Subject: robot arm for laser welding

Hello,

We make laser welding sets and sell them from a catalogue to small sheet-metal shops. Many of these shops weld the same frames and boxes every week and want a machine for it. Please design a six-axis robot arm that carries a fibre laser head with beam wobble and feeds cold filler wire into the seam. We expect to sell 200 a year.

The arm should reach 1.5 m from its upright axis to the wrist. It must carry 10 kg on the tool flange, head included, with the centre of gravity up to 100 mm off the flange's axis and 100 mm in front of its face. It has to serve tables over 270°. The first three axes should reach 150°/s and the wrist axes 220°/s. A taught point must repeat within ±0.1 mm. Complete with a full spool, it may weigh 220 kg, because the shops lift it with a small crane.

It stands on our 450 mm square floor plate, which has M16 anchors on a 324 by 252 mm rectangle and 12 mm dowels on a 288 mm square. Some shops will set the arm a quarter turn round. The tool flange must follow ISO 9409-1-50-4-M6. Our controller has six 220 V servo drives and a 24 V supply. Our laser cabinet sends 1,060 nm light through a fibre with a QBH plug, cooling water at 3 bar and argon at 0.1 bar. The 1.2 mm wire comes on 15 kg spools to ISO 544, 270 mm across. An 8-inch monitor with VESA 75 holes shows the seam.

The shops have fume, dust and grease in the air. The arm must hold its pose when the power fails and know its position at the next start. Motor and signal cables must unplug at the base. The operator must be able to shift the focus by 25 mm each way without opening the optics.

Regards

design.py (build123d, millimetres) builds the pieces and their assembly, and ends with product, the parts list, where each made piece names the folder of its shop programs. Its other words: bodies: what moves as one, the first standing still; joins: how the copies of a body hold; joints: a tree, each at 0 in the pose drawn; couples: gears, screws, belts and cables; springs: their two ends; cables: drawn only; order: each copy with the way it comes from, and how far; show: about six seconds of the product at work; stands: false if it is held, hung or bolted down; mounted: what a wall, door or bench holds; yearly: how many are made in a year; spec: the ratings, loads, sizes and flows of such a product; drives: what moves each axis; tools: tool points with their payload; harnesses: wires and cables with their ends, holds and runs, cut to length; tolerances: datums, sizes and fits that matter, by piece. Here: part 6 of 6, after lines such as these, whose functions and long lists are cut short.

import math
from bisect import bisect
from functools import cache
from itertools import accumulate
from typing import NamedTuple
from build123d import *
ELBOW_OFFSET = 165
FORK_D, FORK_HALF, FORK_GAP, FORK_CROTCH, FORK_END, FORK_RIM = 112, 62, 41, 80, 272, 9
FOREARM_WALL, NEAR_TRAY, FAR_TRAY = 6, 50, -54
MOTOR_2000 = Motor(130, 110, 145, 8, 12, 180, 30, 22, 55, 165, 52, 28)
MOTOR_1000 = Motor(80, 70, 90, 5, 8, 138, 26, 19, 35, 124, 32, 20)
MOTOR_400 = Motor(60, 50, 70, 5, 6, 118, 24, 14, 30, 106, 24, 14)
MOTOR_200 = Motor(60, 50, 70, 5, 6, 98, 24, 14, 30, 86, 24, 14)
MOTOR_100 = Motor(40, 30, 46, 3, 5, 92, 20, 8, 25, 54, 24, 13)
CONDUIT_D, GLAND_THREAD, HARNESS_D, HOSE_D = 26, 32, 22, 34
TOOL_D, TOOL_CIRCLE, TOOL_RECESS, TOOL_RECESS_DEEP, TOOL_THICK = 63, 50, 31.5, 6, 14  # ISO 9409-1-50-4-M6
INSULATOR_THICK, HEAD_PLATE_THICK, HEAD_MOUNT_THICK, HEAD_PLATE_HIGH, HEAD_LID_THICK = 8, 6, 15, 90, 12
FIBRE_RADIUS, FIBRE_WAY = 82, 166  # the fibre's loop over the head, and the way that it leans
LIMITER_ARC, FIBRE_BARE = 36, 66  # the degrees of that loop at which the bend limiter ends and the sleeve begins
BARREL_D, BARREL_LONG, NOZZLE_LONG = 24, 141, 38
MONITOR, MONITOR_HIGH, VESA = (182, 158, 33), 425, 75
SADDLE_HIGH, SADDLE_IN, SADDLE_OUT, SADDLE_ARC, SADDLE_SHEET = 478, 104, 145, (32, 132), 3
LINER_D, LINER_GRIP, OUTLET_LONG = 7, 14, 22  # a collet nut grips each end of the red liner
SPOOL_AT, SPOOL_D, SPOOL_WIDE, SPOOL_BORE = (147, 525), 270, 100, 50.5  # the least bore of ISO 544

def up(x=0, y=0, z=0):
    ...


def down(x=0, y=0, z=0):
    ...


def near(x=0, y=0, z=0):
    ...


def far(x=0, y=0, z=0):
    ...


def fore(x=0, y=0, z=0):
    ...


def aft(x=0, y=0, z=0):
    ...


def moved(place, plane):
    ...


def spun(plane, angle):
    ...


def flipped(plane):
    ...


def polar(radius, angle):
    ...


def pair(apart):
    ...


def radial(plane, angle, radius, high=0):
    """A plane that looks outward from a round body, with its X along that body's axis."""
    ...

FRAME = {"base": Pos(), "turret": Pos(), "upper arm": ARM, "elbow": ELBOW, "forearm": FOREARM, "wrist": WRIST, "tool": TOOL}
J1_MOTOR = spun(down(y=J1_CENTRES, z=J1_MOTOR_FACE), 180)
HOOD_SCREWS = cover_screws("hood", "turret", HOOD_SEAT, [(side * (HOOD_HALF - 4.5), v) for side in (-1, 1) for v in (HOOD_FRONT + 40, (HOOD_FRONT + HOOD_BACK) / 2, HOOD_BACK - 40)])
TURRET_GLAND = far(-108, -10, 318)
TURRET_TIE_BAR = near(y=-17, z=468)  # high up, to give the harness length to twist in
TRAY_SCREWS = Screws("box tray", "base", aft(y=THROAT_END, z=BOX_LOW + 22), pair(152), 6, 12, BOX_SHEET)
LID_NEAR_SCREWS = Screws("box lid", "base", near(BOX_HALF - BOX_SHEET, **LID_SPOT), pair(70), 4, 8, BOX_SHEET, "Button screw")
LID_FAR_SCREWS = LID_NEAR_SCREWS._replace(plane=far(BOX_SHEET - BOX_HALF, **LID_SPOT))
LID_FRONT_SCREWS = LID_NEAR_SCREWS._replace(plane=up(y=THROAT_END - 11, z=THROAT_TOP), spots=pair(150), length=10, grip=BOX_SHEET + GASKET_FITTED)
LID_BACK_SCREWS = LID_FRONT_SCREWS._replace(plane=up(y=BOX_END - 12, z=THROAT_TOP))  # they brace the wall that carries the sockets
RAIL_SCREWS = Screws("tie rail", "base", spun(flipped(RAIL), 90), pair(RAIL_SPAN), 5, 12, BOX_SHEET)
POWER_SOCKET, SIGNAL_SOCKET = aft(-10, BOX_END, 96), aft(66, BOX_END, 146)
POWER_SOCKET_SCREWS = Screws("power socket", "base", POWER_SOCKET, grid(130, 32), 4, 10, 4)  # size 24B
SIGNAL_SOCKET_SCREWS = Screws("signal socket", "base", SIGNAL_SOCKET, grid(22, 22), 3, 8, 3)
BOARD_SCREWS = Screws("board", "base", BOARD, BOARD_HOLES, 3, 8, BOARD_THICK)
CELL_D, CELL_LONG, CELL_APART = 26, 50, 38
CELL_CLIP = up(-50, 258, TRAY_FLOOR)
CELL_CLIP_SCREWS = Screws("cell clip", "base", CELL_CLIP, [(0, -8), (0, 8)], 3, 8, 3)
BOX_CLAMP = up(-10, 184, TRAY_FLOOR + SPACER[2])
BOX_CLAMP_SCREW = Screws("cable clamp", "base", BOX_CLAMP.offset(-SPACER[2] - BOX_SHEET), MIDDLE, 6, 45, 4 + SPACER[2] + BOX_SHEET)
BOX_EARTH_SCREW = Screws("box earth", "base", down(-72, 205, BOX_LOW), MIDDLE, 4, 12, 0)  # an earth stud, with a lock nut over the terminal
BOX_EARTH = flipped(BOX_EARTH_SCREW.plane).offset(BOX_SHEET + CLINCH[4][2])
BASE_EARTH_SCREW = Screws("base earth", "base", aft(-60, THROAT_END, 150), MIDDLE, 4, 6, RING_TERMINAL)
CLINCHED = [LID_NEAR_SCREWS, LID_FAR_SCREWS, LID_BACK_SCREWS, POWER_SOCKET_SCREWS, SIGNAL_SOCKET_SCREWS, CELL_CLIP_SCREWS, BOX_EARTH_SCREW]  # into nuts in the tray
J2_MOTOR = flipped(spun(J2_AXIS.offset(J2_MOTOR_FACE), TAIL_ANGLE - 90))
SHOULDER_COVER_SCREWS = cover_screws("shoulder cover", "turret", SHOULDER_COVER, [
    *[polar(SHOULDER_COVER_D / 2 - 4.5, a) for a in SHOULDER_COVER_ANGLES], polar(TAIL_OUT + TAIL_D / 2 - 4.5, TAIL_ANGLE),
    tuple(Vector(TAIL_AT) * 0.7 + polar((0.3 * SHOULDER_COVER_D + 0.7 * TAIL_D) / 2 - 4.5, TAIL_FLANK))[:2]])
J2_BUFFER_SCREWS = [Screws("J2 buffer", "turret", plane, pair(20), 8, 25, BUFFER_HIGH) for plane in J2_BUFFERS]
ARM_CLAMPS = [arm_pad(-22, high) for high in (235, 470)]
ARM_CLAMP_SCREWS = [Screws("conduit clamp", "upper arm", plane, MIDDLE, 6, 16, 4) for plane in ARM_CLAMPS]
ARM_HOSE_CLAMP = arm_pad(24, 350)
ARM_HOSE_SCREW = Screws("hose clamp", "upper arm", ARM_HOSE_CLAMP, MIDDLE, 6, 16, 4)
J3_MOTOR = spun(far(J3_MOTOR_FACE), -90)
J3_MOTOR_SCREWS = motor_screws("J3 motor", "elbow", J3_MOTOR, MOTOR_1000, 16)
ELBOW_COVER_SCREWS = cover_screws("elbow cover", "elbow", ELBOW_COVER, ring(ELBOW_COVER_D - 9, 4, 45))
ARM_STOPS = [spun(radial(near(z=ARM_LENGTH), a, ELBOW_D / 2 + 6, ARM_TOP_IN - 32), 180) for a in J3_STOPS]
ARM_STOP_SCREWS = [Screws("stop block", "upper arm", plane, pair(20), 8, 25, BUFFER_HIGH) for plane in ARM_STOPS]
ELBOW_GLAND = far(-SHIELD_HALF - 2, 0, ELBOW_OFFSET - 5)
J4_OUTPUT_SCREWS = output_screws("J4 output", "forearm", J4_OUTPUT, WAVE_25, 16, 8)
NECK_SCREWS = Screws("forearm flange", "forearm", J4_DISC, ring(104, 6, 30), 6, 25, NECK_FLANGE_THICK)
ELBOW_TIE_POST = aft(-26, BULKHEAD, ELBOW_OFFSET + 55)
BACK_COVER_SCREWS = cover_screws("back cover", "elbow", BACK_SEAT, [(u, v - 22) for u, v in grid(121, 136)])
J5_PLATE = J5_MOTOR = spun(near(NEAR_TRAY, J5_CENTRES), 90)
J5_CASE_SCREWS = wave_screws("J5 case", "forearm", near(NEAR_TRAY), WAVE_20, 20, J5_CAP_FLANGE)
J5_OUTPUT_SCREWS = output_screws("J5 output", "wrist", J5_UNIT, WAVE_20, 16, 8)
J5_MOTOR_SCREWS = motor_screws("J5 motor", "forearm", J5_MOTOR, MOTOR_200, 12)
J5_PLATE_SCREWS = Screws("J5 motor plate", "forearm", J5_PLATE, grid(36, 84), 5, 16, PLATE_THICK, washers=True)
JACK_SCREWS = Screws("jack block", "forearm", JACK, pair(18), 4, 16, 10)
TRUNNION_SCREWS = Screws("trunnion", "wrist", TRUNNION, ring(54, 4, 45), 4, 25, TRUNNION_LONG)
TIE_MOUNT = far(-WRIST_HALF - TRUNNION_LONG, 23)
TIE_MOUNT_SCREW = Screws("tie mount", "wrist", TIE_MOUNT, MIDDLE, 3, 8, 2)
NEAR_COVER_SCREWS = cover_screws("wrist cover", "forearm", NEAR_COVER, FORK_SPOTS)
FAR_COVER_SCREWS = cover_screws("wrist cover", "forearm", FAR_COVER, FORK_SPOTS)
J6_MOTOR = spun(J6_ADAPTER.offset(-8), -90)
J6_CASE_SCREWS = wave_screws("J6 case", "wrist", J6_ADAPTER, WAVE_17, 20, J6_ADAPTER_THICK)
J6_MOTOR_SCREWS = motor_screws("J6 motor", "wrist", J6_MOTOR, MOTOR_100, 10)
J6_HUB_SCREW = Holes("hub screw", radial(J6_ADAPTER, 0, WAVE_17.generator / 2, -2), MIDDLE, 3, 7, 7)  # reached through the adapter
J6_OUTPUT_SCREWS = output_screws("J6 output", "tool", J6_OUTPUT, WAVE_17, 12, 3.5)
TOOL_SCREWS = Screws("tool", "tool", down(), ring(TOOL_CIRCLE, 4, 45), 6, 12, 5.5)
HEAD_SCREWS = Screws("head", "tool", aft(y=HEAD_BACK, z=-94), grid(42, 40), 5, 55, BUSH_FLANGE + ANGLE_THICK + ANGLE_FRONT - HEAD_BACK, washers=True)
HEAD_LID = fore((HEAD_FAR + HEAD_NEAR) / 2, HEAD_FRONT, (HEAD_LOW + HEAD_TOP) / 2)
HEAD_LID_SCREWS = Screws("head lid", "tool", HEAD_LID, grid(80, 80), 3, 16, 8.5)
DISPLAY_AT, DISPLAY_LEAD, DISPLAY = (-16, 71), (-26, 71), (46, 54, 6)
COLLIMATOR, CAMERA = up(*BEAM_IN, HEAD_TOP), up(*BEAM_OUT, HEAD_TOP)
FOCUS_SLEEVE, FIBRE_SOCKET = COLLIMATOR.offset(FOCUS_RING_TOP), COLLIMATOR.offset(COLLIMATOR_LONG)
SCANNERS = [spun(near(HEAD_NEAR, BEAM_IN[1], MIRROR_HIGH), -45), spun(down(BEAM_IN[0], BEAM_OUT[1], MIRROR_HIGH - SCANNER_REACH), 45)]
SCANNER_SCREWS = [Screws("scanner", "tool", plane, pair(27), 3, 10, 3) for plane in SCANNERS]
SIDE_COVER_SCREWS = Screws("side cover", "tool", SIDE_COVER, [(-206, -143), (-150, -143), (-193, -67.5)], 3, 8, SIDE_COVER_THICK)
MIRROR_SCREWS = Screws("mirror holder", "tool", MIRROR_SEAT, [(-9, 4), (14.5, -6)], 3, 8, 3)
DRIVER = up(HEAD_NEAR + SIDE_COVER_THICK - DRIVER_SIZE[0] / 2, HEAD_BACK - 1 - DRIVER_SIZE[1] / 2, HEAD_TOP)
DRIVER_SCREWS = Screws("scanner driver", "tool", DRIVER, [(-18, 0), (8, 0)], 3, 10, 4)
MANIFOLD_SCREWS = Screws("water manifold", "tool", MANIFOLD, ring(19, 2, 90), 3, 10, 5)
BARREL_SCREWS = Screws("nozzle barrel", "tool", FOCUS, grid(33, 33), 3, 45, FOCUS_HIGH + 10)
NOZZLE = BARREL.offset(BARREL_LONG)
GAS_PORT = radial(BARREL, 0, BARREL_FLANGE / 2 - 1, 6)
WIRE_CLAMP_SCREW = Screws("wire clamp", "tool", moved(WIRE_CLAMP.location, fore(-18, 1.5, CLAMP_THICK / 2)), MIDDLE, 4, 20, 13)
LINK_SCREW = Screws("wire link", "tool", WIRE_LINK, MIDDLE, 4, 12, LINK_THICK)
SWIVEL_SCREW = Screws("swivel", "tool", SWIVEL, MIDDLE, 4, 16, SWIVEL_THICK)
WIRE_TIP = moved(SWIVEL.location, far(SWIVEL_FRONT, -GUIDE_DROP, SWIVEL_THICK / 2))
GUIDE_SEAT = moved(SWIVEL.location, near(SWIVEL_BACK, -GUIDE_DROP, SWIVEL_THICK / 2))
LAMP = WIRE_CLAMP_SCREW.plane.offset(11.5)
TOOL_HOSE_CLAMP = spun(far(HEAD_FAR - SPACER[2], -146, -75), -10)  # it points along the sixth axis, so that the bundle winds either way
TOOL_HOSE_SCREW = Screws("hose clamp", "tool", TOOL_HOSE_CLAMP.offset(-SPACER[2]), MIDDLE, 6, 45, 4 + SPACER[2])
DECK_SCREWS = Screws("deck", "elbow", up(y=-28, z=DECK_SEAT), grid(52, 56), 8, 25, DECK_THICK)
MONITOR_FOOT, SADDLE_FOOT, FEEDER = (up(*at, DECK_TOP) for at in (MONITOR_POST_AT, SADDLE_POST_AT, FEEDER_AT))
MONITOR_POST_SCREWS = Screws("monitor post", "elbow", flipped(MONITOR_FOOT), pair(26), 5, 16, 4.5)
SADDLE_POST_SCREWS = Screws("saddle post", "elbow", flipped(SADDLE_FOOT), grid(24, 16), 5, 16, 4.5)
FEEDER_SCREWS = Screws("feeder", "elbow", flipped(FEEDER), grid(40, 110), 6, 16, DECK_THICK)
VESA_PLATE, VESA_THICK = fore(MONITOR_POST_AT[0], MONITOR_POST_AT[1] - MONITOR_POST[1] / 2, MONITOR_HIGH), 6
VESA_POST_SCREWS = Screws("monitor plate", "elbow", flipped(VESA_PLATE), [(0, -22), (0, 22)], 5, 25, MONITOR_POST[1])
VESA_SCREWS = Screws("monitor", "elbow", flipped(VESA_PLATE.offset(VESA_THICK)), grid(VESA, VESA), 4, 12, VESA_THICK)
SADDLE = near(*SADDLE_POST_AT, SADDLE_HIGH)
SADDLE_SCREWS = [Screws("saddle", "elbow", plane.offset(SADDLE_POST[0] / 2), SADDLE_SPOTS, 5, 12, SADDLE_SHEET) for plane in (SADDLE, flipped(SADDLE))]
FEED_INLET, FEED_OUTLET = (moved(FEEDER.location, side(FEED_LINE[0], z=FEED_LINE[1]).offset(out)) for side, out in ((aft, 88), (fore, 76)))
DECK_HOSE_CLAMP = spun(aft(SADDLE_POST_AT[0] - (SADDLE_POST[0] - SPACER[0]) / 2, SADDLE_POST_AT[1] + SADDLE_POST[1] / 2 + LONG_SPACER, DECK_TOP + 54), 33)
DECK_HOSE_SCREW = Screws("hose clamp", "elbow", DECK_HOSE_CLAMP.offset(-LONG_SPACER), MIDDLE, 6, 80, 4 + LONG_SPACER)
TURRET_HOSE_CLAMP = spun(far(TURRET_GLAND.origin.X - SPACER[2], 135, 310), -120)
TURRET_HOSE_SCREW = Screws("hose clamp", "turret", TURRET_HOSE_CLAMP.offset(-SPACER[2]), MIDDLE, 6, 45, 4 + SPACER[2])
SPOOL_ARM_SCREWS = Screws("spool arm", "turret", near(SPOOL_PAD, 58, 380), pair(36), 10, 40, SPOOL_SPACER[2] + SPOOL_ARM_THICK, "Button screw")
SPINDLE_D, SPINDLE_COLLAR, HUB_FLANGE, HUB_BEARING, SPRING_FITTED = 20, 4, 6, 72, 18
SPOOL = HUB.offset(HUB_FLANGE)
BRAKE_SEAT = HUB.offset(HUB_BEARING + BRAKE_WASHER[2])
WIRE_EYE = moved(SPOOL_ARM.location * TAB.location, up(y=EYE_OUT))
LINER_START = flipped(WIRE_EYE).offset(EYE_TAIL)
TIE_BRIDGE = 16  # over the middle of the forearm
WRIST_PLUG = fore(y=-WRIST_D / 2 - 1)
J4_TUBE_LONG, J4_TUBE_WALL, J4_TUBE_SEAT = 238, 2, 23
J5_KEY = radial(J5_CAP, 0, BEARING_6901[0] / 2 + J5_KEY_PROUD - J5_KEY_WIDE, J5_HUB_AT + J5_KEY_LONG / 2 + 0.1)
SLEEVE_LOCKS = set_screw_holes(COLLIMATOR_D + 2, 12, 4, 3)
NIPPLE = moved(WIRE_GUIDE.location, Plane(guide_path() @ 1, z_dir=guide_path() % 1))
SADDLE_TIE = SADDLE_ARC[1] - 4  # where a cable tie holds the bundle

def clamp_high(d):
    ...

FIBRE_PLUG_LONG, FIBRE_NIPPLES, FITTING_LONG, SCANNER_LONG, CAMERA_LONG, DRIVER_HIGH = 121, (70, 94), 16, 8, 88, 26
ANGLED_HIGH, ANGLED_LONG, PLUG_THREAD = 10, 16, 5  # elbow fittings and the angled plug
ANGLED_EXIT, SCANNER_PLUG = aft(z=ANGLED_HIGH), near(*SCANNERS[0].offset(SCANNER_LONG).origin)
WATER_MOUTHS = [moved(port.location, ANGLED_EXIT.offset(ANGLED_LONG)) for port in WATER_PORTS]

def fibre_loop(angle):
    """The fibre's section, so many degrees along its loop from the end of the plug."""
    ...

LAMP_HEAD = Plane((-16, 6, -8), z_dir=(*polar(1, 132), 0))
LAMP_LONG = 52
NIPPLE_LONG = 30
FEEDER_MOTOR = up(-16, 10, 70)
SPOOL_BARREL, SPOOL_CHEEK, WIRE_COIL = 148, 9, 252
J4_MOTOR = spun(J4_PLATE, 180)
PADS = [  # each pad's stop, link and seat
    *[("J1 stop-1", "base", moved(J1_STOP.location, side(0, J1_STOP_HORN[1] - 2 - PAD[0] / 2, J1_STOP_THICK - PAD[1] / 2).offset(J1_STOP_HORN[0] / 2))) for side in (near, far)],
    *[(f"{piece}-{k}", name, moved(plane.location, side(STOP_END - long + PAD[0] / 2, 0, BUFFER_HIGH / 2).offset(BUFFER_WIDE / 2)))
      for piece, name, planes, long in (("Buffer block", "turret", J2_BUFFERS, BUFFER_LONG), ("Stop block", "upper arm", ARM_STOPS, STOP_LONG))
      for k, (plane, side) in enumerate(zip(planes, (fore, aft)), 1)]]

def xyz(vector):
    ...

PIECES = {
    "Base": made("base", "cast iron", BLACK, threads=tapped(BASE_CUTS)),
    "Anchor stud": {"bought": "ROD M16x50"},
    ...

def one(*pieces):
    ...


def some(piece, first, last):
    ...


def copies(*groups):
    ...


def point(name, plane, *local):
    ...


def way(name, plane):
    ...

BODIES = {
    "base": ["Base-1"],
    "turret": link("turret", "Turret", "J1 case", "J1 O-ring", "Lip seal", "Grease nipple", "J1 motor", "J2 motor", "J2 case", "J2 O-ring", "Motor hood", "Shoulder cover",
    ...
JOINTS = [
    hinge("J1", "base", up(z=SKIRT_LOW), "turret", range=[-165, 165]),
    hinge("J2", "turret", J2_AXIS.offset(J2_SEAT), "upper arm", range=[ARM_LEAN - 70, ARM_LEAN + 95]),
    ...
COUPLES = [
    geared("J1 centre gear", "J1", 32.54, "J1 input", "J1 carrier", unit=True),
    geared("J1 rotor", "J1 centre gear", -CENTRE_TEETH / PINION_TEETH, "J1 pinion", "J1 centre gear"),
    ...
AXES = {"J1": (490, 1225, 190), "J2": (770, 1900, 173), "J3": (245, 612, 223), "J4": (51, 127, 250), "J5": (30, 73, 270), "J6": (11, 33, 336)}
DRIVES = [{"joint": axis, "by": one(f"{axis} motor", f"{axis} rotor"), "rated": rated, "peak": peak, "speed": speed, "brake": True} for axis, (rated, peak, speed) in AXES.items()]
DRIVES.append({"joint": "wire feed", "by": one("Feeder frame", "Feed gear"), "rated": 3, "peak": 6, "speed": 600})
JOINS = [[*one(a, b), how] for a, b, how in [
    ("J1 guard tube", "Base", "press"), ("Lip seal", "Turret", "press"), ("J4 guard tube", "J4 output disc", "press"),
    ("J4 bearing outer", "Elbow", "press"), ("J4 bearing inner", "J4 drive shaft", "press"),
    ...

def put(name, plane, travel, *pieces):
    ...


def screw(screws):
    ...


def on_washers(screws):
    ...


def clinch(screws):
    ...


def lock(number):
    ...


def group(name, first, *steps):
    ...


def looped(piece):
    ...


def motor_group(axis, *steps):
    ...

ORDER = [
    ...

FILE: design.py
    group("J4 output", ["J4 output disc"], put("forearm", aft(), 30, "J4 guard tube")),
    put("forearm", fore(), J4_TUBE_LONG, "@J4 output"), screw(J4_OUTPUT_SCREWS),

    motor_group("J5", put("forearm", near(), 40, "J5 motor plate"), screw(J5_MOTOR_SCREWS), put("forearm", near(), 30, "Motor pulley-2"), put("forearm", near(), 10, "Pulley ring-2"), lock(7), lock(8)),
    motor_group("J6", put("wrist", down(), 40, "J6 adapter"), screw(J6_MOTOR_SCREWS), put("wrist", down(), 40, "J6 case", "J6 output", "J6 wave generator"),
                put("wrist", J6_HUB_SCREW.plane, 40, "Hub screw")),
    group("J5 reducer", ["J5 case", "J5 output", "J5 wave generator"], put("forearm", far(), 20, "J5 pilot"),
          group("J5 cap", ["J5 bearing cap"], *[put("forearm", far(), 30, f"J5 input bearing outer-{k}", f"J5 input bearing inner-{k}") for k in (2, 1)]),
          put("forearm", near(), 40, "@J5 cap"), put("forearm", near(), 20, "J5 shim"), put("forearm", J5_KEY, 10, "J5 key")),
    group("forearm", ["Forearm"], put("forearm", fore(), 130, "Wrist"),
          put("forearm", near(), 50, "@J5 reducer"), screw(J5_CASE_SCREWS), screw(J5_OUTPUT_SCREWS),
          group("trunnion", ["Trunnion"], put("forearm", near(), 30, "J5 bearing outer", "J5 bearing inner")), put("forearm", far(), 40, "@trunnion"), screw(TRUNNION_SCREWS),
          put("wrist", far(), 30, "Tie mount"), screw(TIE_MOUNT_SCREW),
          put("wrist", down(), 110, "@J6 motor"), screw(J6_CASE_SCREWS), put("wrist", WRIST_PLUG, 20, "Grease plug-4"),
          put("forearm", near(), 30, "J5 pulley"), lock(9), lock(10), put("forearm", near(), 150, "@J5 motor"),
          group("jack", ["Jack block"], put("forearm", fore(), 30, "Jack screw")), put("forearm", near(), 50, "@jack"), screw(JACK_SCREWS),
          looped("J5 belt"), *on_washers(J5_PLATE_SCREWS)),
    put("forearm", fore(), 40, "@forearm"),
    *[{"put": [name], "path": [xyz(28 * Vector(way("forearm", fore()))), xyz(Vector(u, 0, 0 if abs(u) > 1 else v))]} for name, (u, v) in zip(copies(NECK_SCREWS), NECK_SCREWS.spots)],
    put("tool", down(), 20, "Tool flange"), screw(J6_OUTPUT_SCREWS), put("tool", down(), 20, "Tool dowel", "Tool pilot"),

    group("connector box", ["Box tray"], *map(clinch, CLINCHED), put("base", down(), 20, *some("Standoff", 1, 4)), put("base", up(), 160, "Encoder board"), screw(BOARD_SCREWS),
          group("cells", ["Cell clip"], put("base", aft(), 60, *some("Backup cell", 1, 2))), put("base", up(), 160, "@cells"), screw(CELL_CLIP_SCREWS),
          screw(BOX_EARTH_SCREW), put("base", up(), 160, "Earth nut"),
          put("base", up(), 60, "Clamp spacer-1"), put("base", up(), 60, "Harness clamp"), screw(BOX_CLAMP_SCREW), put("base", down(), 20, "Clamp nut"),
          put("base", aft(), 30, "Power socket", "Power insert"), screw(POWER_SOCKET_SCREWS), put("base", aft(), 30, "Signal socket", "Signal insert"), screw(SIGNAL_SOCKET_SCREWS)),
    screw(BASE_EARTH_SCREW), put("base", aft(), 60, "@connector box"), {"put": copies(TRAY_SCREWS), "path": [[0, 14, 0], [0, 30, 150]]},
    put("upper arm", far(), 40, "Conduit clamp-1", "Conduit clamp-2", "Hose clamp-2"), *map(screw, (*ARM_CLAMP_SCREWS, ARM_HOSE_SCREW)),
    *[put("upper arm", plane, 30, f"Stop dowel-{k}") for k, plane in enumerate(ARM_STOPS, 1)],
    *[step for piece, screws in zip(some("Buffer block", 1, 2) + some("Stop block", 1, 2), J2_BUFFER_SCREWS + ARM_STOP_SCREWS)
      for step in (put(screws.link, screws.plane, 30, piece), screw(screws))],
    *[put(name, plane, 10, f"Stop pad-{k}") for k, (_, name, plane) in enumerate(PADS, 1)],
    # The forearm hangs in a sling while the harness is laid, and J4 plugged in, through the elbow's empty barrel
    put("elbow", near(), 200, "@J3 motor"), screw(J3_MOTOR_SCREWS),

    put("base", near(), 10, "Box gasket-1", "Corner gasket-1"), put("base", far(), 10, "Box gasket-2", "Corner gasket-2"),
    group("box lid", ["Box lid"], put("base", up(), 20, "Tie rail"), screw(RAIL_SCREWS), put("base", down(), 170, "Lid gasket")),
    {"put": ["@box lid"], "path": [[0, 0, 18], [0, 200, 0]]}, *map(screw, (LID_FRONT_SCREWS, LID_BACK_SCREWS, LID_NEAR_SCREWS, LID_FAR_SCREWS)),
    *[step for gasket, cover, screws in (("Hood gasket", "Motor hood", HOOD_SCREWS), ("Shoulder gasket", "Shoulder cover", SHOULDER_COVER_SCREWS),
                                         ("Elbow gasket", "Elbow cover", ELBOW_COVER_SCREWS), ("Back gasket", "Back cover", BACK_COVER_SCREWS),
                                         ("Wrist gasket-1", "Wrist cover-1", NEAR_COVER_SCREWS), ("Wrist gasket-2", "Wrist cover-2", FAR_COVER_SCREWS))
      for step in (put(screws.link, screws.plane, 130, gasket), put(screws.link, screws.plane, 130, cover), screw(screws))],

    group("spool holder", ["Spool arm"], put("turret", WIRE_EYE, 20, "Wire eye"), put("turret", LINER_START, 20, "Liner fitting-1"),
          put("turret", near(), 30, "Spool spindle"), put("turret", far(), 30, "Spindle nut"),
          group("hub", ["Spool hub"], put("turret", near(), 120, "Drive pin")),
          *[put("turret", near(), 130, piece) for piece in ("@hub", "Brake washer", "Brake spring", "Spring washer", "Brake nut")]),
    put("turret", near(), 80, "Spool spacer"), put("turret", near(), 80, "@spool holder"), screw(SPOOL_ARM_SCREWS),
    put("turret", near(), 130, "Spool", "Wire coil"), put("turret", near(), 30, "Hub nut"),

    group("saddle", ["Saddle floor"], put("elbow", far(), 20, "Saddle cheek-2")),
    group("monitor", ["Monitor", "Monitor screen"], put("elbow", aft(), 20, "Monitor plate"), screw(VESA_SCREWS)),
    group("deck", ["Deck"], put("elbow", up(), 20, "Monitor post"), screw(MONITOR_POST_SCREWS), put("elbow", fore(), 30, "@monitor"), screw(VESA_POST_SCREWS),
          put("elbow", up(), 20, "Saddle post"), screw(SADDLE_POST_SCREWS), put("elbow", aft(), 30, "Long spacer"), put("elbow", aft(), 30, "Hose clamp-3"), screw(DECK_HOSE_SCREW),
          put("elbow", up(), 20, "Feeder frame", "Feeder motor", "Feeder knob", "Feed gear", "Feed roll-1", "Feed roll-2"), screw(FEEDER_SCREWS),
          put("elbow", FEED_INLET, 20, "Liner fitting-2"), put("elbow", FEED_OUTLET, 20, "Outlet fitting")),
    put("elbow", up(), 30, "@deck"), screw(DECK_SCREWS), put("elbow", up(), 70, "@saddle"), put("elbow", near(), 20, "Saddle cheek-1"), *map(screw, SADDLE_SCREWS),
    put("turret", far(), 30, "Clamp spacer-3"), put("turret", far(), 30, "Hose clamp-1"), screw(TURRET_HOSE_SCREW),

    group("head lid", ["Head lid"], put("tool", fore(), 20, "Head display", "Head screen"), put("tool", aft(), 20, "Head gasket")),
    group("drawer", ["Window drawer"], put("tool", up(), 20, "Protective window"), put("tool", up(), 20, "Window O-ring"), put("tool", up(), 20, "Window retainer")),
    group("mirror", ["Mirror holder"], put("tool", fore(), 20, "Fold mirror")),
    group("head", ["Head body"], put("tool", aft(), 20, "Water plug"), put("tool", aft(), 20, *some("Head dowel", 1, 2)),
          put("tool", fore(), 70, *some("Mirror dowel", 1, 2)), put("tool", fore(), 70, "@mirror"), screw(MIRROR_SCREWS),
          put("tool", near(), 45, "Scanner-1"), put("tool", down(), 80, "Scanner-2"), *map(screw, SCANNER_SCREWS),
          put("tool", up(), 100, "Collimator tube"), *[put("tool", up(), 60, piece) for piece in ("Collimating lens", "Focus ring", "Focus sleeve")],
          put("tool", up(), 20, "Fibre socket", "Fibre plug"),
          *[put("tool", moved(FOCUS_SLEEVE.location, hole.plane), 10, f"Sleeve screw-{k}") for k, hole in enumerate(SLEEVE_LOCKS, 1)],
          group("camera", ["Camera"], put("tool", down(), 30, "Camera nut")), put("tool", up(), 20, "@camera"),
          put("tool", up(), 20, "Scanner driver"), screw(DRIVER_SCREWS), put("tool", fore(), 20, "@head lid"), screw(HEAD_LID_SCREWS),
          put("tool", near(), 30, "Side cover"), screw(SIDE_COVER_SCREWS),
          group("focus", ["Focus block"], put("tool", up(), 20, "Focusing lens"), put("tool", up(), 20, "Lens O-ring")),
          *[put("tool", down(), 20, piece) for piece in ("@focus", "Barrel flange")], screw(BARREL_SCREWS),
          put("tool", fore(), 70, "@drawer"), put("tool", fore(), 40, "Thumb screw"),
          group("manifold", ["Water manifold"], put("tool", far(), 10, *some("Water O-ring", 1, 2))), put("tool", near(), 30, "@manifold"), screw(MANIFOLD_SCREWS),
          *[put("tool", near(), 20, piece) for piece in (*some("Elbow fitting", 1, 2), "Scanner plug")], put("tool", GAS_PORT, 20, "Hose fitting"),
          put("tool", down(), 20, "Nozzle barrel"), put("tool", down(), 45, "Wire clamp"), put("tool", fore(), 30, "Seam lamp"), screw(WIRE_CLAMP_SCREW),
          put("tool", down(), 20, "Nozzle"), put("tool", down(), 120, "Wire rod"), lock(11),
          put("tool", down(), 20, "Wire knuckle"), lock(12), put("tool", fore(), 20, "Wire link"), screw(LINK_SCREW),
          group("guide tube", ["Wire guide"], put("tool", WIRE_TIP, 20, "Guide nut")),
          group("wire guide", ["Swivel block"], put("tool", WIRE_TIP, 20, "Wire tip"), put("tool", GUIDE_SEAT, 30, "@guide tube"), put("tool", NIPPLE, 20, "Conduit nipple")),
          put("tool", fore(), 60, "@wire guide"), screw(SWIVEL_SCREW)),
    group("bracket", ["Head bracket"], put("tool", fore(), 20, *some("Bracket dowel", 1, 2))), put("tool", down(), 30, "@bracket"), screw(TOOL_SCREWS),
    *[put("tool", fore(), 30, piece) for piece in ("Insulating plate", "Head plate", "Head mount", "@head")], put("tool", aft(), 30, *some("Insulating bush", 1, 4)), *on_washers(HEAD_SCREWS),
    put("tool", far(), 30, "Clamp spacer-2"), put("tool", far(), 30, "Hose clamp-4"), screw(TOOL_HOSE_SCREW),
]

# ---------------------------------------------------------------- Wiring
# The controller and the laser source, with all mains fuses and contactors, stand in cabinets of their own, which are left out
# Supply rails:
#   3 x 220 V from each of the six servo drives, 9.5, 9.5, 5, 2.8, 1.6 and 1.1 A, through the power socket to the motors' power plugs;
#   at peak torque J1 and J2 take 17 and 23 A on contacts of 40 A, the others 11 A at most on contacts of 16 A
#   24 V, 3.2 A from the controller's six brake outputs, through the power socket and the same plugs; the stop buttons drop drives and brakes
#   5 V, 0.6 A from the controller, through the signal socket to the encoder board, and with an RS-485 pair to each encoder;
#   each screen's drain wire joins the encoder's frame pin to the board, which is earthed through its standoffs and by pin 15 of the signal socket
#   3.6 V, 0.3 mA from two lithium cells through the board's diodes and fuse to the encoders' turn counters
#   +-15 V, 3 A (scanner driver, and from it scanners and display), 24 V, 2.3 A (wire feeder, lamp) and 12 V, 0.7 A (monitor, camera)
#   from the laser cabinet through the process bundle, which also carries fibre, cooling water and shielding gas

LINK_NETS = ["+5V", "GND", *[f"SD{axis}{side}" for axis in range(1, 7) for side in "+-"], "SCREEN"]
ENCODER_COLOURS = ["red", "black", "orange", "brown", "blue", "white", "grey"]
LINK_COLOURS = ["red", "black", *["blue", "white"] * 6, "grey"]
# Each motor's link, face and type; its wire and amps, and its brake's amps
MOTORS = {1: ("turret", J1_MOTOR, MOTOR_2000, "AWG14", 9.5, 0.9), 2: ("turret", J2_MOTOR, MOTOR_2000, "AWG14", 9.5, 0.9), 3: ("elbow", J3_MOTOR, MOTOR_1000, "AWG18", 5, 0.5),
          4: ("elbow", J4_MOTOR, MOTOR_400, "AWG22", 2.8, 0.3), 5: ("forearm", J5_MOTOR, MOTOR_200, "AWG24", 1.6, 0.3), 6: ("wrist", J6_MOTOR, MOTOR_100, "AWG24", 1.1, 0.3)}


def encoder_nets(axis):
    return ["+5V", "GND", "VBAT", "GND", f"SD{axis}+", f"SD{axis}-", "SCREEN"]


def end(piece, by, name, plane, **more):
    return {"on": one(piece)[0], "by": by, "at": point(name, plane), "out": way(name, plane), "row": xyz(moved(FRAME[name], plane).x_dir), **more}


def hold(how, piece, name, plane):
    return {how: one(piece)[0], **breakout(name, plane)}


def breakout(name, plane):
    return {"at": point(name, plane), "along": way(name, plane)}


def clipped(piece, name, plane, d):
    return hold("by", piece, name, moved(plane.location, aft(z=clamp_high(d))))


def led(name, *spots):
    return [point(name, up(), *spot) for spot in spots]


def motor_ends(axis):
    name, face, motor, *_ = MOTORS[axis]
    power = ("Mega-Fit 2x3", 18) if motor is MOTOR_2000 else ("Micro-Fit 2x3", 7)
    return {f"{use}{axis}": end(f"J{axis} motor", plug, name, moved(face.location, aft(u, motor.socket_out, -motor.socket_back)), amps=amps, keyed=f"{use} key and colour")
            for (use, plug, amps), (u, _) in zip((("motor", *power), ("encoder", "Micro-Fit 2x4", 5)), pair(motor.socket_apart))}


def motor_wires(axis, start="power"):
    *_, motor, size, amps, brake = MOTORS[axis]
    earth, thin = (size, "AWG16") if motor is MOTOR_2000 else ("AWG18", "AWG24")  # 0.07 ohm of earth to the wrist; the least that the plug's contacts take
    cores = [(f"U{axis}", size, "red", amps), (f"V{axis}", size, "white", amps), (f"W{axis}", size, "black", amps), ("PE", earth, "green-yellow", 0),
             (f"BRAKE{axis}+", thin, "brown", brake), (f"BRAKE{axis}-", thin, "blue", brake)]
    pins = [*range(4 * axis - 3, 4 * axis + 1), 23 + 2 * axis, 24 + 2 * axis] if start == "power" else range(1, 7)
    return [[net, f"{start}.{pins[k]}", f"motor{axis}.{k + 1}", f"{wire} flex {colour}", load] for k, (net, wire, colour, load) in enumerate(cores)]


def encoder_cable(axis, start, finish=None, skip=0):
    return {"kind": "6x0.08 twisted-pair screened robot cable with drain wire", "d": 4.3, "from": start, "to": finish or f"encoder{axis}",
            "cores": [[net, str(pin), str(skip + pin), colour, 0.1 if pin < 3 else 0.01] for pin, (net, colour) in enumerate(zip(encoder_nets(axis), ENCODER_COLOURS), 1)]}


def wrist_plug(use, side, mate):
    """One half of a plug pair under the far wrist cover."""
    by, high = {"motor": ("Micro-Fit 2x3", -7), "encoder": ("Micro-Fit 2x4", 8)}[use]
    plane = side(-FORK_HALF, 166, high)
    return {"by": by, "body": "forearm", "at": point("forearm", plane), "out": way("forearm", plane), "row": way("forearm", up()), "mates": mate}


def to_motor(start, axis, long, *spots):
    via = [start, long, *led(MOTORS[axis][0], *spots)]
    return [covered("tape", *via, f"motor{axis}"), [*via, f"encoder{axis}"]]


def covered(cover, *via):
    return {"via": list(via), "cover": cover}


ARM_HARNESS = {
    "name": "Arm", "after": f"Stop pad-{len(PADS)}",
    "ends": {
        "power": end("Power socket", "heavy-duty 38", "base", flipped(POWER_SOCKET.offset(-12)), drawn="Power insert-1", amps=16, fitted_in_place=True),  # 36 pins, 2 earth screws
        "box earth": {"on": copies(BOX_EARTH_SCREW)[0], "by": "ring M4", "at": point("base", BOX_EARTH), "out": [1, 0, 0], "row": [0, 0, 1]},
        "base earth": {"on": copies(BASE_EARTH_SCREW)[0], "by": "ring M4", "at": point("base", BASE_EARTH_SCREW.plane), "out": [0, 0, -1], "row": [0, 1, 0]},
        **{f"board{axis}": {"board": "Encoder board-1", "ref": f"J{axis}", "keyed": "numbered sleeve"} for axis in MOTORS},
        **{name: plug for axis in (1, 2, 4, 5) for name, plug in motor_ends(axis).items()},
        **{name: {**plug, "after": copies(J3_MOTOR_SCREWS)[0]} for name, plug in motor_ends(3).items()},
        **{f"{use}6": wrist_plug(use, aft, f"Wrist leads.{use} plug") for use in ("motor", "encoder")}},
    "holds": {
        "box": clipped("Harness clamp", "base", BOX_CLAMP, HARNESS_D),
        "turret": hold("tie", "Turret", "turret", moved(Pos(Z=TURRET_TIE_BAR.origin.Z - 20) * Rot(4, 0, 0), up())),
        "turret gland": hold("by", "Conduit gland-1", "turret", TURRET_GLAND.offset(6)),
        "lower clip": clipped("Conduit clamp-1", "upper arm", ARM_CLAMPS[0], CONDUIT_D),
        "upper clip": clipped("Conduit clamp-2", "upper arm", ARM_CLAMPS[1], CONDUIT_D),
        "elbow gland": hold("by", "Conduit gland-2", "elbow", ELBOW_GLAND.offset(6)),
        "barrel": breakout("elbow", down(33, -36, 52)),
        "elbow": hold("tie", "Elbow", "elbow", moved(ELBOW_TIE_POST.location * Pos(8, -6, 23) * Rot(-5, 8, 0), up())),
        "forearm": hold("tie", "Forearm", "forearm", moved(Pos(FAR_TRAY + 11, 227, TIE_BRIDGE - 4) * Rot(0, 0, -17), aft()))},
    "runs": [
        covered("braid", "power", 112, "box"), ["box earth", 125, [-36, 210, 36], [-22, 222, 62], "box"], ["base earth", 160, [-58, 182, 112], [-38, 220, 84], "box"],
        *[[f"board{axis}", long, "box"] for axis, long in zip(MOTORS, (74, 110, 80, 103, 88, 109))],
        covered("braid", "box", 542, [-6, 80, 66], [0, 20, 86], [0, 0, 140], [0, 0, 280], [0, 0, 400], "turret"),
        *to_motor("turret", 1, 78, (0, 8, 485)),
        *to_motor("turret", 2, 325, (14, -10, 492), (40, -42, 484), (46, -60, 440), (58, -102, 398), (102, -120, 392)),
        covered("braid", "turret", 325, [-10, -6, 490], [-38, -32, 492], [-52, -44, 440], [-52, -42, 400], [-56, -28, 345], [-80, -12, 320], "turret gland"),
        covered("conduit 20", "turret gland", 640, [-190, -25, 314], [-232, -75, 318], [-240, -135, 348], [-240, -175, 410], [-240, -185, 490], [-228, -125, 580], "lower clip",
                236, "upper clip", 450, *led("elbow", (-206, -45, 0), (-200, -35, 70), (-184, -12, 130), (-140, 0, 160)), "elbow gland"),
        covered("braid", "elbow gland", 200, *led("elbow", (-50, -10, 152), (-38, -38, 126), (-10, -60, 106), (24, -50, 86)), "barrel"),
        *to_motor("barrel", 3, 130, (38, -44, 32), (58, -58, 12), (84, -64, 0)),
        *to_motor("barrel", 4, 235, (38, -46, 30), (46, -52, 5), (40, -54, -18), (21, -55, -28), (2, -54, -18), (-3, -52, 4)),
        covered("braid", "elbow gland", 148, *led("elbow", (-40, 14, 172), (-36, 44, 202)), "elbow",
                699, *led("elbow", (-38, 110, 216), (-34, 130, 210), (-19, 139, 191), (-4, 130, 171), (0, 108, ELBOW_OFFSET), (0, 90, ELBOW_OFFSET), (0, -130, ELBOW_OFFSET)), *led("forearm", (0, 420, 0), (-26, 290, 4)), "forearm"),
        *to_motor("forearm", 5, 218, (-44, 195, 16), (-32, 168, 30), (-16, 145, 44), (-14, 110, 38), (-30, 100, 14), (-38, 122, 4)),
        ["forearm", 65, "motor6"], ["forearm", 59, *led("forearm", (-52, 200, 8)), "encoder6"]],
    "wires": [["PE", "power.37", "box earth.1", "2.5 mm2 flex green-yellow"], ["PE", "power.38", "base earth.1", "2.5 mm2 flex green-yellow"],
              *[wire for axis in MOTORS for wire in motor_wires(axis)]],
    "cables": [encoder_cable(axis, f"board{axis}") for axis in MOTORS],
}

# The J6 motor's own leads are tied to the trunnion, and cross J5 in a sleeved coil that winds and unwinds round the axis
WRIST_COIL = [(x, *polar(radius, angle)) for x, radius, angle in ((-68, 33, 60), (-69, 41, 120), (-70, 42, 180), (-72, 42, 240), (-76, 45, 300), (-78, 52, 5), (-70, 84, 26))]
WRIST_LEADS = {
    "name": "Wrist leads", "after": copies(J6_CASE_SCREWS)[0],
    "ends": {"motor6": end("J6 motor", "lead", "wrist", moved(J6_MOTOR.location, aft(0, MOTOR_100.socket_out, -MOTOR_100.socket_back)), pitch=1.2),
             **{f"{use} plug": wrist_plug(use, fore, f"Arm.{use}6") for use in ("motor", "encoder")}},
    "holds": {"trunnion": hold("tie", "Tie mount", "wrist", moved(TIE_MOUNT.location, aft(z=10.5))),
              "fork": hold("tie", "Forearm", "forearm", aft(FAR_TRAY - 4.5, 120, TIE_BRIDGE))},
    "runs": [covered("braid", "motor6", 85, *led("wrist", (-46, -6, -4), (-62, -2, -12), (-68, 14, -16)), "trunnion", 380, *led("wrist", *WRIST_COIL), "fork"),
             ["fork", 48, "motor plug"], ["fork", 40, "encoder plug"]],
    "wires": motor_wires(6, "motor plug"),
    "cables": [encoder_cable(6, "encoder plug", "motor6", 6)],
}

SIGNAL_LINK = {
    "name": "Signal link", "after": copies(SIGNAL_SOCKET_SCREWS)[0],
    "ends": {"socket": end("Signal socket", "M23 17", "base", flipped(SIGNAL_SOCKET.offset(-8)), drawn="Signal insert-1", fitted_in_place=True),
             "board": {"board": "Encoder board-1", "ref": "J7"}},
    "runs": [covered("twisted", "socket", 135, "board")],
    "wires": [[net, f"socket.{pin}", f"board.{pin}", "AWG24 flex " + LINK_COLOURS[pin - 1], 0.6 if pin < 3 else 0.01] for pin, net in enumerate(LINK_NETS, 1)],
}

CELL_LEADS = [{
    "name": f"Cell {k} lead", "after": copies(SIGNAL_SOCKET_SCREWS)[0],
    "ends": {"cell": end(f"Backup cell-{k}", "lead", "base", moved(CELL_CLIP.location, fore(u, -CELL_LONG / 2, CELL_D / 2 + 3))),
             "board": {"board": "Encoder board-1", "ref": f"J{7 + k}", "keyed": "either cell may take either header"}},
    "runs": [covered("twisted", "cell", 160 - 20 * k, [CELL_CLIP.origin.X + u + 6, 220, 56], [-6, 248, 66], "board")],
    "wires": [[f"CELL{k}", "cell.1", "board.1", "AWG26 red", 0.01], ["GND", "cell.2", "board.2", "AWG26 black", 0.01]],
} for k, (u, _) in enumerate(pair(CELL_APART), 1)]


def line(kind, d, start, finish, **more):
    return {"kind": kind, "d": d, "from": start, "to": finish, **more}


def on_saddle(angle, tilt=0):
    return moved(spun(SADDLE, angle).location * Pos(X=SADDLE_IN + SADDLE_SHEET + HOSE_D / 2 + 0.5) * Rot(0, 0, tilt), aft())


def fibre_nipple(high):
    return end("Fibre plug", "fitting", "tool", moved(FIBRE_SOCKET.location, aft(y=22, z=high)))


def over_head(angle):
    return moved(FIBRE_SOCKET.location, fibre_loop(angle))


# From the saddle to the head it hangs in a loop that is long enough for the whole ranges of J4, J5 and J6
WRIST_LOOP = 1770
PROCESS_BUNDLE = {
    "name": "Process bundle",
    "ends": {
        "cabinet": {"by": "open", "body": "turret", "at": [265, 215, 205], "out": [-0.85, 0.5, 0.15]},
        "spool": end("Liner fitting-1", "fitting", "turret", LINER_START.offset(FITTING_LONG)),
        "rolls": end("Liner fitting-2", "fitting", "elbow", FEED_INLET.offset(FITTING_LONG)),
        "fibre": end("Fibre plug", "mould", "tool", over_head(LIMITER_ARC)),
        "water in": fibre_nipple(FIBRE_NIPPLES[1]),
        "water out": end("Elbow fitting-2", "fitting", "tool", WATER_MOUTHS[1]),
        "gas": end("Hose fitting", "fitting", "tool", GAS_PORT.offset(FITTING_LONG)),
        "driver": end("Scanner driver", "M8 8", "tool", moved(DRIVER.location, up(-4, 14, DRIVER_HIGH))),
        "camera": end("Camera", "M8 4", "tool", CAMERA.offset(CAMERA_LONG)),
        "lamp": end("Seam lamp", "mould", "tool", moved(LAMP.location, LAMP_HEAD.offset(LAMP_LONG))),
        "video": end("Monitor", "M8 4", "elbow", moved(VESA_PLATE.location, fore(-76, -MONITOR[1] / 2, VESA_THICK + 23))),
        "monitor": end("Monitor", "barrel", "elbow", moved(VESA_PLATE.location, fore(-60, -MONITOR[1] / 2, VESA_THICK + 23))),
        "feeder": end("Feeder motor", "mould", "elbow", moved(FEEDER.location, radial(FEEDER_MOTOR, 180, 29.5, 20)))},
    "holds": {
        "turret": clipped("Hose clamp-1", "turret", TURRET_HOSE_CLAMP, HOSE_D),
        "arm": clipped("Hose clamp-2", "upper arm", ARM_HOSE_CLAMP, HOSE_D),
        "deck": clipped("Hose clamp-3", "elbow", DECK_HOSE_CLAMP, HOSE_D),
        "saddle": hold("tie", "Saddle floor", "elbow", on_saddle(SADDLE_TIE, -3)),
        "head clip": clipped("Hose clamp-4", "tool", TOOL_HOSE_CLAMP, HOSE_D),
        "head": breakout("tool", over_head(FIBRE_BARE)),
        "behind": breakout("tool", down(6, -134, 62))},

    "runs": [
        covered("conduit 25", "cabinet", 620, [130, 290, 245], [-10, 325, 305], [-125, 255, 345], "turret",
                790, [-175, 15, 265], [-200, -105, 305], [-225, -150, 425], [-230, -105, 545], [-225, -20, 645], "arm",
                800, [-225, 175, 850], [-225, 300, 950], [-185, 385, 1080], [-115, 390, 1205], "deck",
                446, *led("elbow", (-15, 144, 385), (-12, 164, 465), (-24, 143, 538)), *[point("elbow", on_saddle(angle)) for angle in (60, 95)], "saddle",
                WRIST_LOOP, [-110, 80, 1440], [-300, 100, 1170], [-440, 0, 915], [-350, -300, 810], [-150, -535, 840], "head clip",
                420, *led("tool", (-135, -152, 10), (-176, -142, 90), (-178, -140, 165), (-115, -155, 215)), "head"),
        ["head", 43, "fibre"],
        covered("conduit 16", "head", 206, *led("tool", (12, -165, 192), (26, -142, 135)), "behind"),
        ["head", 170, *led("tool", (-12, -160, 192), (-12, -132, 150), (0, -140, 120)), "water in"],
        ["head", 350, *led("tool", (25, -198, 185), (46, -180, 100), (48, -150, 10)), "water out"],
        ["behind", 70, "driver"],
        ["head", 185, *led("tool", (-16, -172, 185), (-26, -170, 120)), "camera"],
        ["head clip", 490, *led("tool", (-108, -122, -25), (-104, -88, -70), (-140, -105, -128), (-200, -140, -165), (-175, -160, -232), (-120, -171, -215)), "gas"],
        ["head clip", 390, *led("tool", (-118, -125, -35), (-122, -100, -75), (-150, -122, -122), (-195, -158, -158), (-160, -170, -205)), "lamp"],
        ["spool", 1000, [205, 345, 835], [175, 420, 815], [155, 400, 690], [150, 290, 540], [120, 225, 430], [20, 235, 385], [-80, 235, 365], "turret"],
        ["deck", 400, [25, 405, 1385], [110, 455, 1375], [172, 415, 1335], "rolls"],
        ["deck", 330, *led("elbow", (-62, 118, 294), (-78, 70, 282), (-76, -20, 282), (-72, -105, 278)), "video"],
        ["deck", 390, *led("elbow", (-20, 122, 360), (5, 70, 358), (8, 15, 320), (-25, -60, 290), (-55, -115, 285)), "monitor"],
        ["deck", 255, *led("elbow", (-18, 115, 362), (20, 30, 375)), "feeder"]],
    "cables": [line("fibre", 6, "cabinet", "fibre"), line("PU hose 6x4 blue", 6, "cabinet", "water in"),
               line("PU hose 6x4 white", 6, "cabinet", "water out"), line("PU hose 6x4 black", 6, "cabinet", "gas"), line("PTFE hose 4x2 white", 4, "spool", "rolls"),
               line("8x0.25 screened robot cable", 6.8, "cabinet", "driver", amps=1.5), line("2x0.25 robot cable", 4.2, "cabinet", "lamp", amps=0.2),
               line("2x0.34 robot cable", 4.6, "cabinet", "monitor", amps=0.7), line("2x0.75 robot cable", 5.6, "cabinet", "feeder", amps=2.1),
               line("2x0.14 robot cable", 3.5, "cabinet", "camera", amps=0.2), line("2x0.14 screened robot cable", 4, "video", "camera", amps=0.02)],
}

WATER_LINK = {
    "name": "Water link",
    "ends": {"plug": fibre_nipple(FIBRE_NIPPLES[0]), "head": end("Elbow fitting-1", "fitting", "tool", WATER_MOUTHS[0])},
    "runs": [["plug", 200, *led("tool", (22, -150, 84), (42, -158, 50), (48, -160, 0)), "head"]],
    "cables": [line("PU hose 6x4 white", 6, "plug", "head")],
}


def head_lead(name, plug, across, unit, cable, long, *spots):
    socket = end("Scanner driver", plug, "tool", moved(DRIVER.location, up(across, -14, DRIVER_HIGH)), keyed="numbered sleeve")
    return {"name": f"{name} lead", "ends": {"driver": socket, "unit": unit}, "runs": [["driver", long, *led("tool", *spots), "unit"]], "cables": [line(*cable, "driver", "unit", amps=0.5)]}


SCANNER_TAILS = [end("Scanner-1", "M8 6", "tool", moved(SCANNER_PLUG.location, ANGLED_EXIT.offset(ANGLED_LONG)), drawn="Scanner plug-1"),
                 end("Scanner-2", "M8 6", "tool", SCANNERS[1].offset(SCANNER_LONG))]
DISPLAY_TAIL = end("Head display", "mould", "tool", moved(HEAD_LID.location, down(*DISPLAY_LEAD, HEAD_LID_THICK - DISPLAY[2])))
HEAD_LEADS = [head_lead("Scanner 1", "M8 6", 16, SCANNER_TAILS[0], ("6x0.08 cable white", 3.8), 140, (38, -177, 16), (52, -194, -10)),
              head_lead("Scanner 2", "M8 6", 3, SCANNER_TAILS[1], ("6x0.08 cable", 3.8), 370, (2, -152, 18), (-30, -138, -5), (-62, -128, -60), (-62, -128, -150), (-30, -132, -185), (2, -152, -185)),
              head_lead("Display", "M5 4", -10, DISPLAY_TAIL, ("4x0.08 cable white", 3.3), 190, (-8, -150, 30), (-40, -165, 36), (-50, -188, 0))]

# The filler wire leaves the coil for the eye. From there to the feeder its PTFE liner lies in the bundle, so that no move of the arm draws on the spool
# A red liner takes it on to the tip. It slides in a loose tie on the bundle's loop over the head, so that its arch pays out as the wrist turns
WIRE_LEAVES = -9
LINER_TIE, LINER_TIE_D = moved(Pos(-145, -159, 211) * Rot(0, 0, FIBRE_WAY) * Rot(0, -52, 0), up()), 44
FILLER_RUN = [
    {"d": 1.2, "finish": "copper", "through": [["turret", point("turret", SPOOL, *polar(WIRE_COIL / 2 + 1, WIRE_LEAVES), SPOOL_WIDE / 2), way("turret", moved(spun(SPOOL, WIRE_LEAVES).location, aft()))],
                                               ["turret", point("turret", WIRE_EYE.offset(20)), way("turret", LINER_START)]]},
    {"d": LINER_D, "finish": "#ee3a1c plastic", "through": [
        *[["elbow", point("elbow", FEED_OUTLET.offset(OUTLET_LONG - deep)), way("elbow", fore())] for deep in (LINER_GRIP, 0)],
        ["elbow", [140, -20, 1324], [-0.45, -0.88, -0.1]], ["forearm", [-50, -270, 1245], [-0.75, -0.65, -0.2]],
        ["tool", [-160, -360, 1232], [-0.85, -0.5, 0.2]], ["tool", [-226, -465, 1280], [-0.1, -1, 0.1]],
        ["tool", point("tool", LINER_TIE, LINER_TIE_D / 2 - 4), [0.65, -0.6, 0.5]], ["tool", [10, -610, 1361], [0.95, 0.28, -0.12]],
        ["tool", [120, -527, 1126], [0, 0, -1]], *[["tool", point("tool", NIPPLE.offset(NIPPLE_LONG - deep)), way("tool", flipped(NIPPLE))] for deep in (0, LINER_GRIP)]]},
    {"d": 2.5, "finish": "white plastic", "through": [["tool", point("tool", side), way("tool", side)] for side in (
        moved(LINER_TIE.location * Pos(-2.5, -2.5) * Rot(0, 0, angle), aft(LINER_TIE_D / 2)) for angle in range(0, 360, 85))]},
]



def pose(seconds, *angles, fed=None):
    step = {"move": dict(zip(AXES, angles)), "seconds": seconds}
    return step if fed is None else {"move": {**step["move"], "wire feed": -420 * fed, "spool": 62 * fed}, "seconds": seconds, "steady": True}


# Some of these moves are quicker than the controller's limits allow
SHOW = [pose(1, -80, 50, -41, -19.5, 3.5, -28), pose(0.4, -82, 48, -31, -20, -5, -27),
        pose(1.4, -76.4, 49.7, -32.9, -18.9, -3, -22, fed=1),
        pose(0.5, -66, 42, -48, -16, 22, -30), pose(1.2, 80, 53, -46, 17.5, 11.5, 28.5), pose(0.4, 82, 49.5, -34, 18, 3, 27.5),
        pose(1.4, 87.7, 48.7, -33.1, 19.5, 1.1, 32.7, fed=2), pose(1.1, 0, 0, 0, 0, 0, 0)]

product = {
    "name": "Six-axis laser welding robot, 10 kg, 1.5 m",
    "yearly": 200,
    "pieces": PIECES,
    "bodies": BODIES,
    "joins": JOINS,
    "joints": JOINTS,
    "couples": COUPLES,
    "drives": DRIVES,
    "tools": [{"on": "Tool flange-1", "at": point("tool", up()), "payload_kg": 10}],
    "springs": [{"copy": "Brake spring-1", "from": ["turret", point("turret", BRAKE_SEAT)], "to": ["turret", point("turret", BRAKE_SEAT.offset(SPRING_FITTED))]}],
    "harnesses": [ARM_HARNESS, WRIST_LEADS, SIGNAL_LINK, *CELL_LEADS, PROCESS_BUNDLE, WATER_LINK, *HEAD_LEADS],
    "cables": FILLER_RUN,
    "tolerances": {"together": [["Head body", "Mirror holder"], ["Head body", "Head mount"], ["Head mount", "Head plate"], ["Head plate", "Insulating plate"]]},  # dowel holes reamed in pairs
    "order": ORDER,
    "show": SHOW,
    "stands": False,
    "mounted": ["Base-1", *some("Anchor stud", 1, 4)],
    "spec": {"grams": 180000,  # the arm's 150 kg; head 5, deck with feeder and monitor 6 and spool with holder 19 are estimates
             "mates": [["Tool flange-1", f"PCD {TOOL_CIRCLE}"], ["Monitor plate-1", f"VESA {VESA}"]],
             "flows": [{"of": "water", "bar": 3, "in": point("tool", WATER_MOUTHS[0].offset(-2)), "out": point("tool", WATER_MOUTHS[1].offset(-2)), "bore": 2},
                       {"of": "argon", "bar": 0.1, "in": point("tool", GAS_PORT.offset(FITTING_LONG - 2)), "out": point("tool", NOZZLE.offset(NOZZLE_LONG - 2)), "bore": 2}]},
}
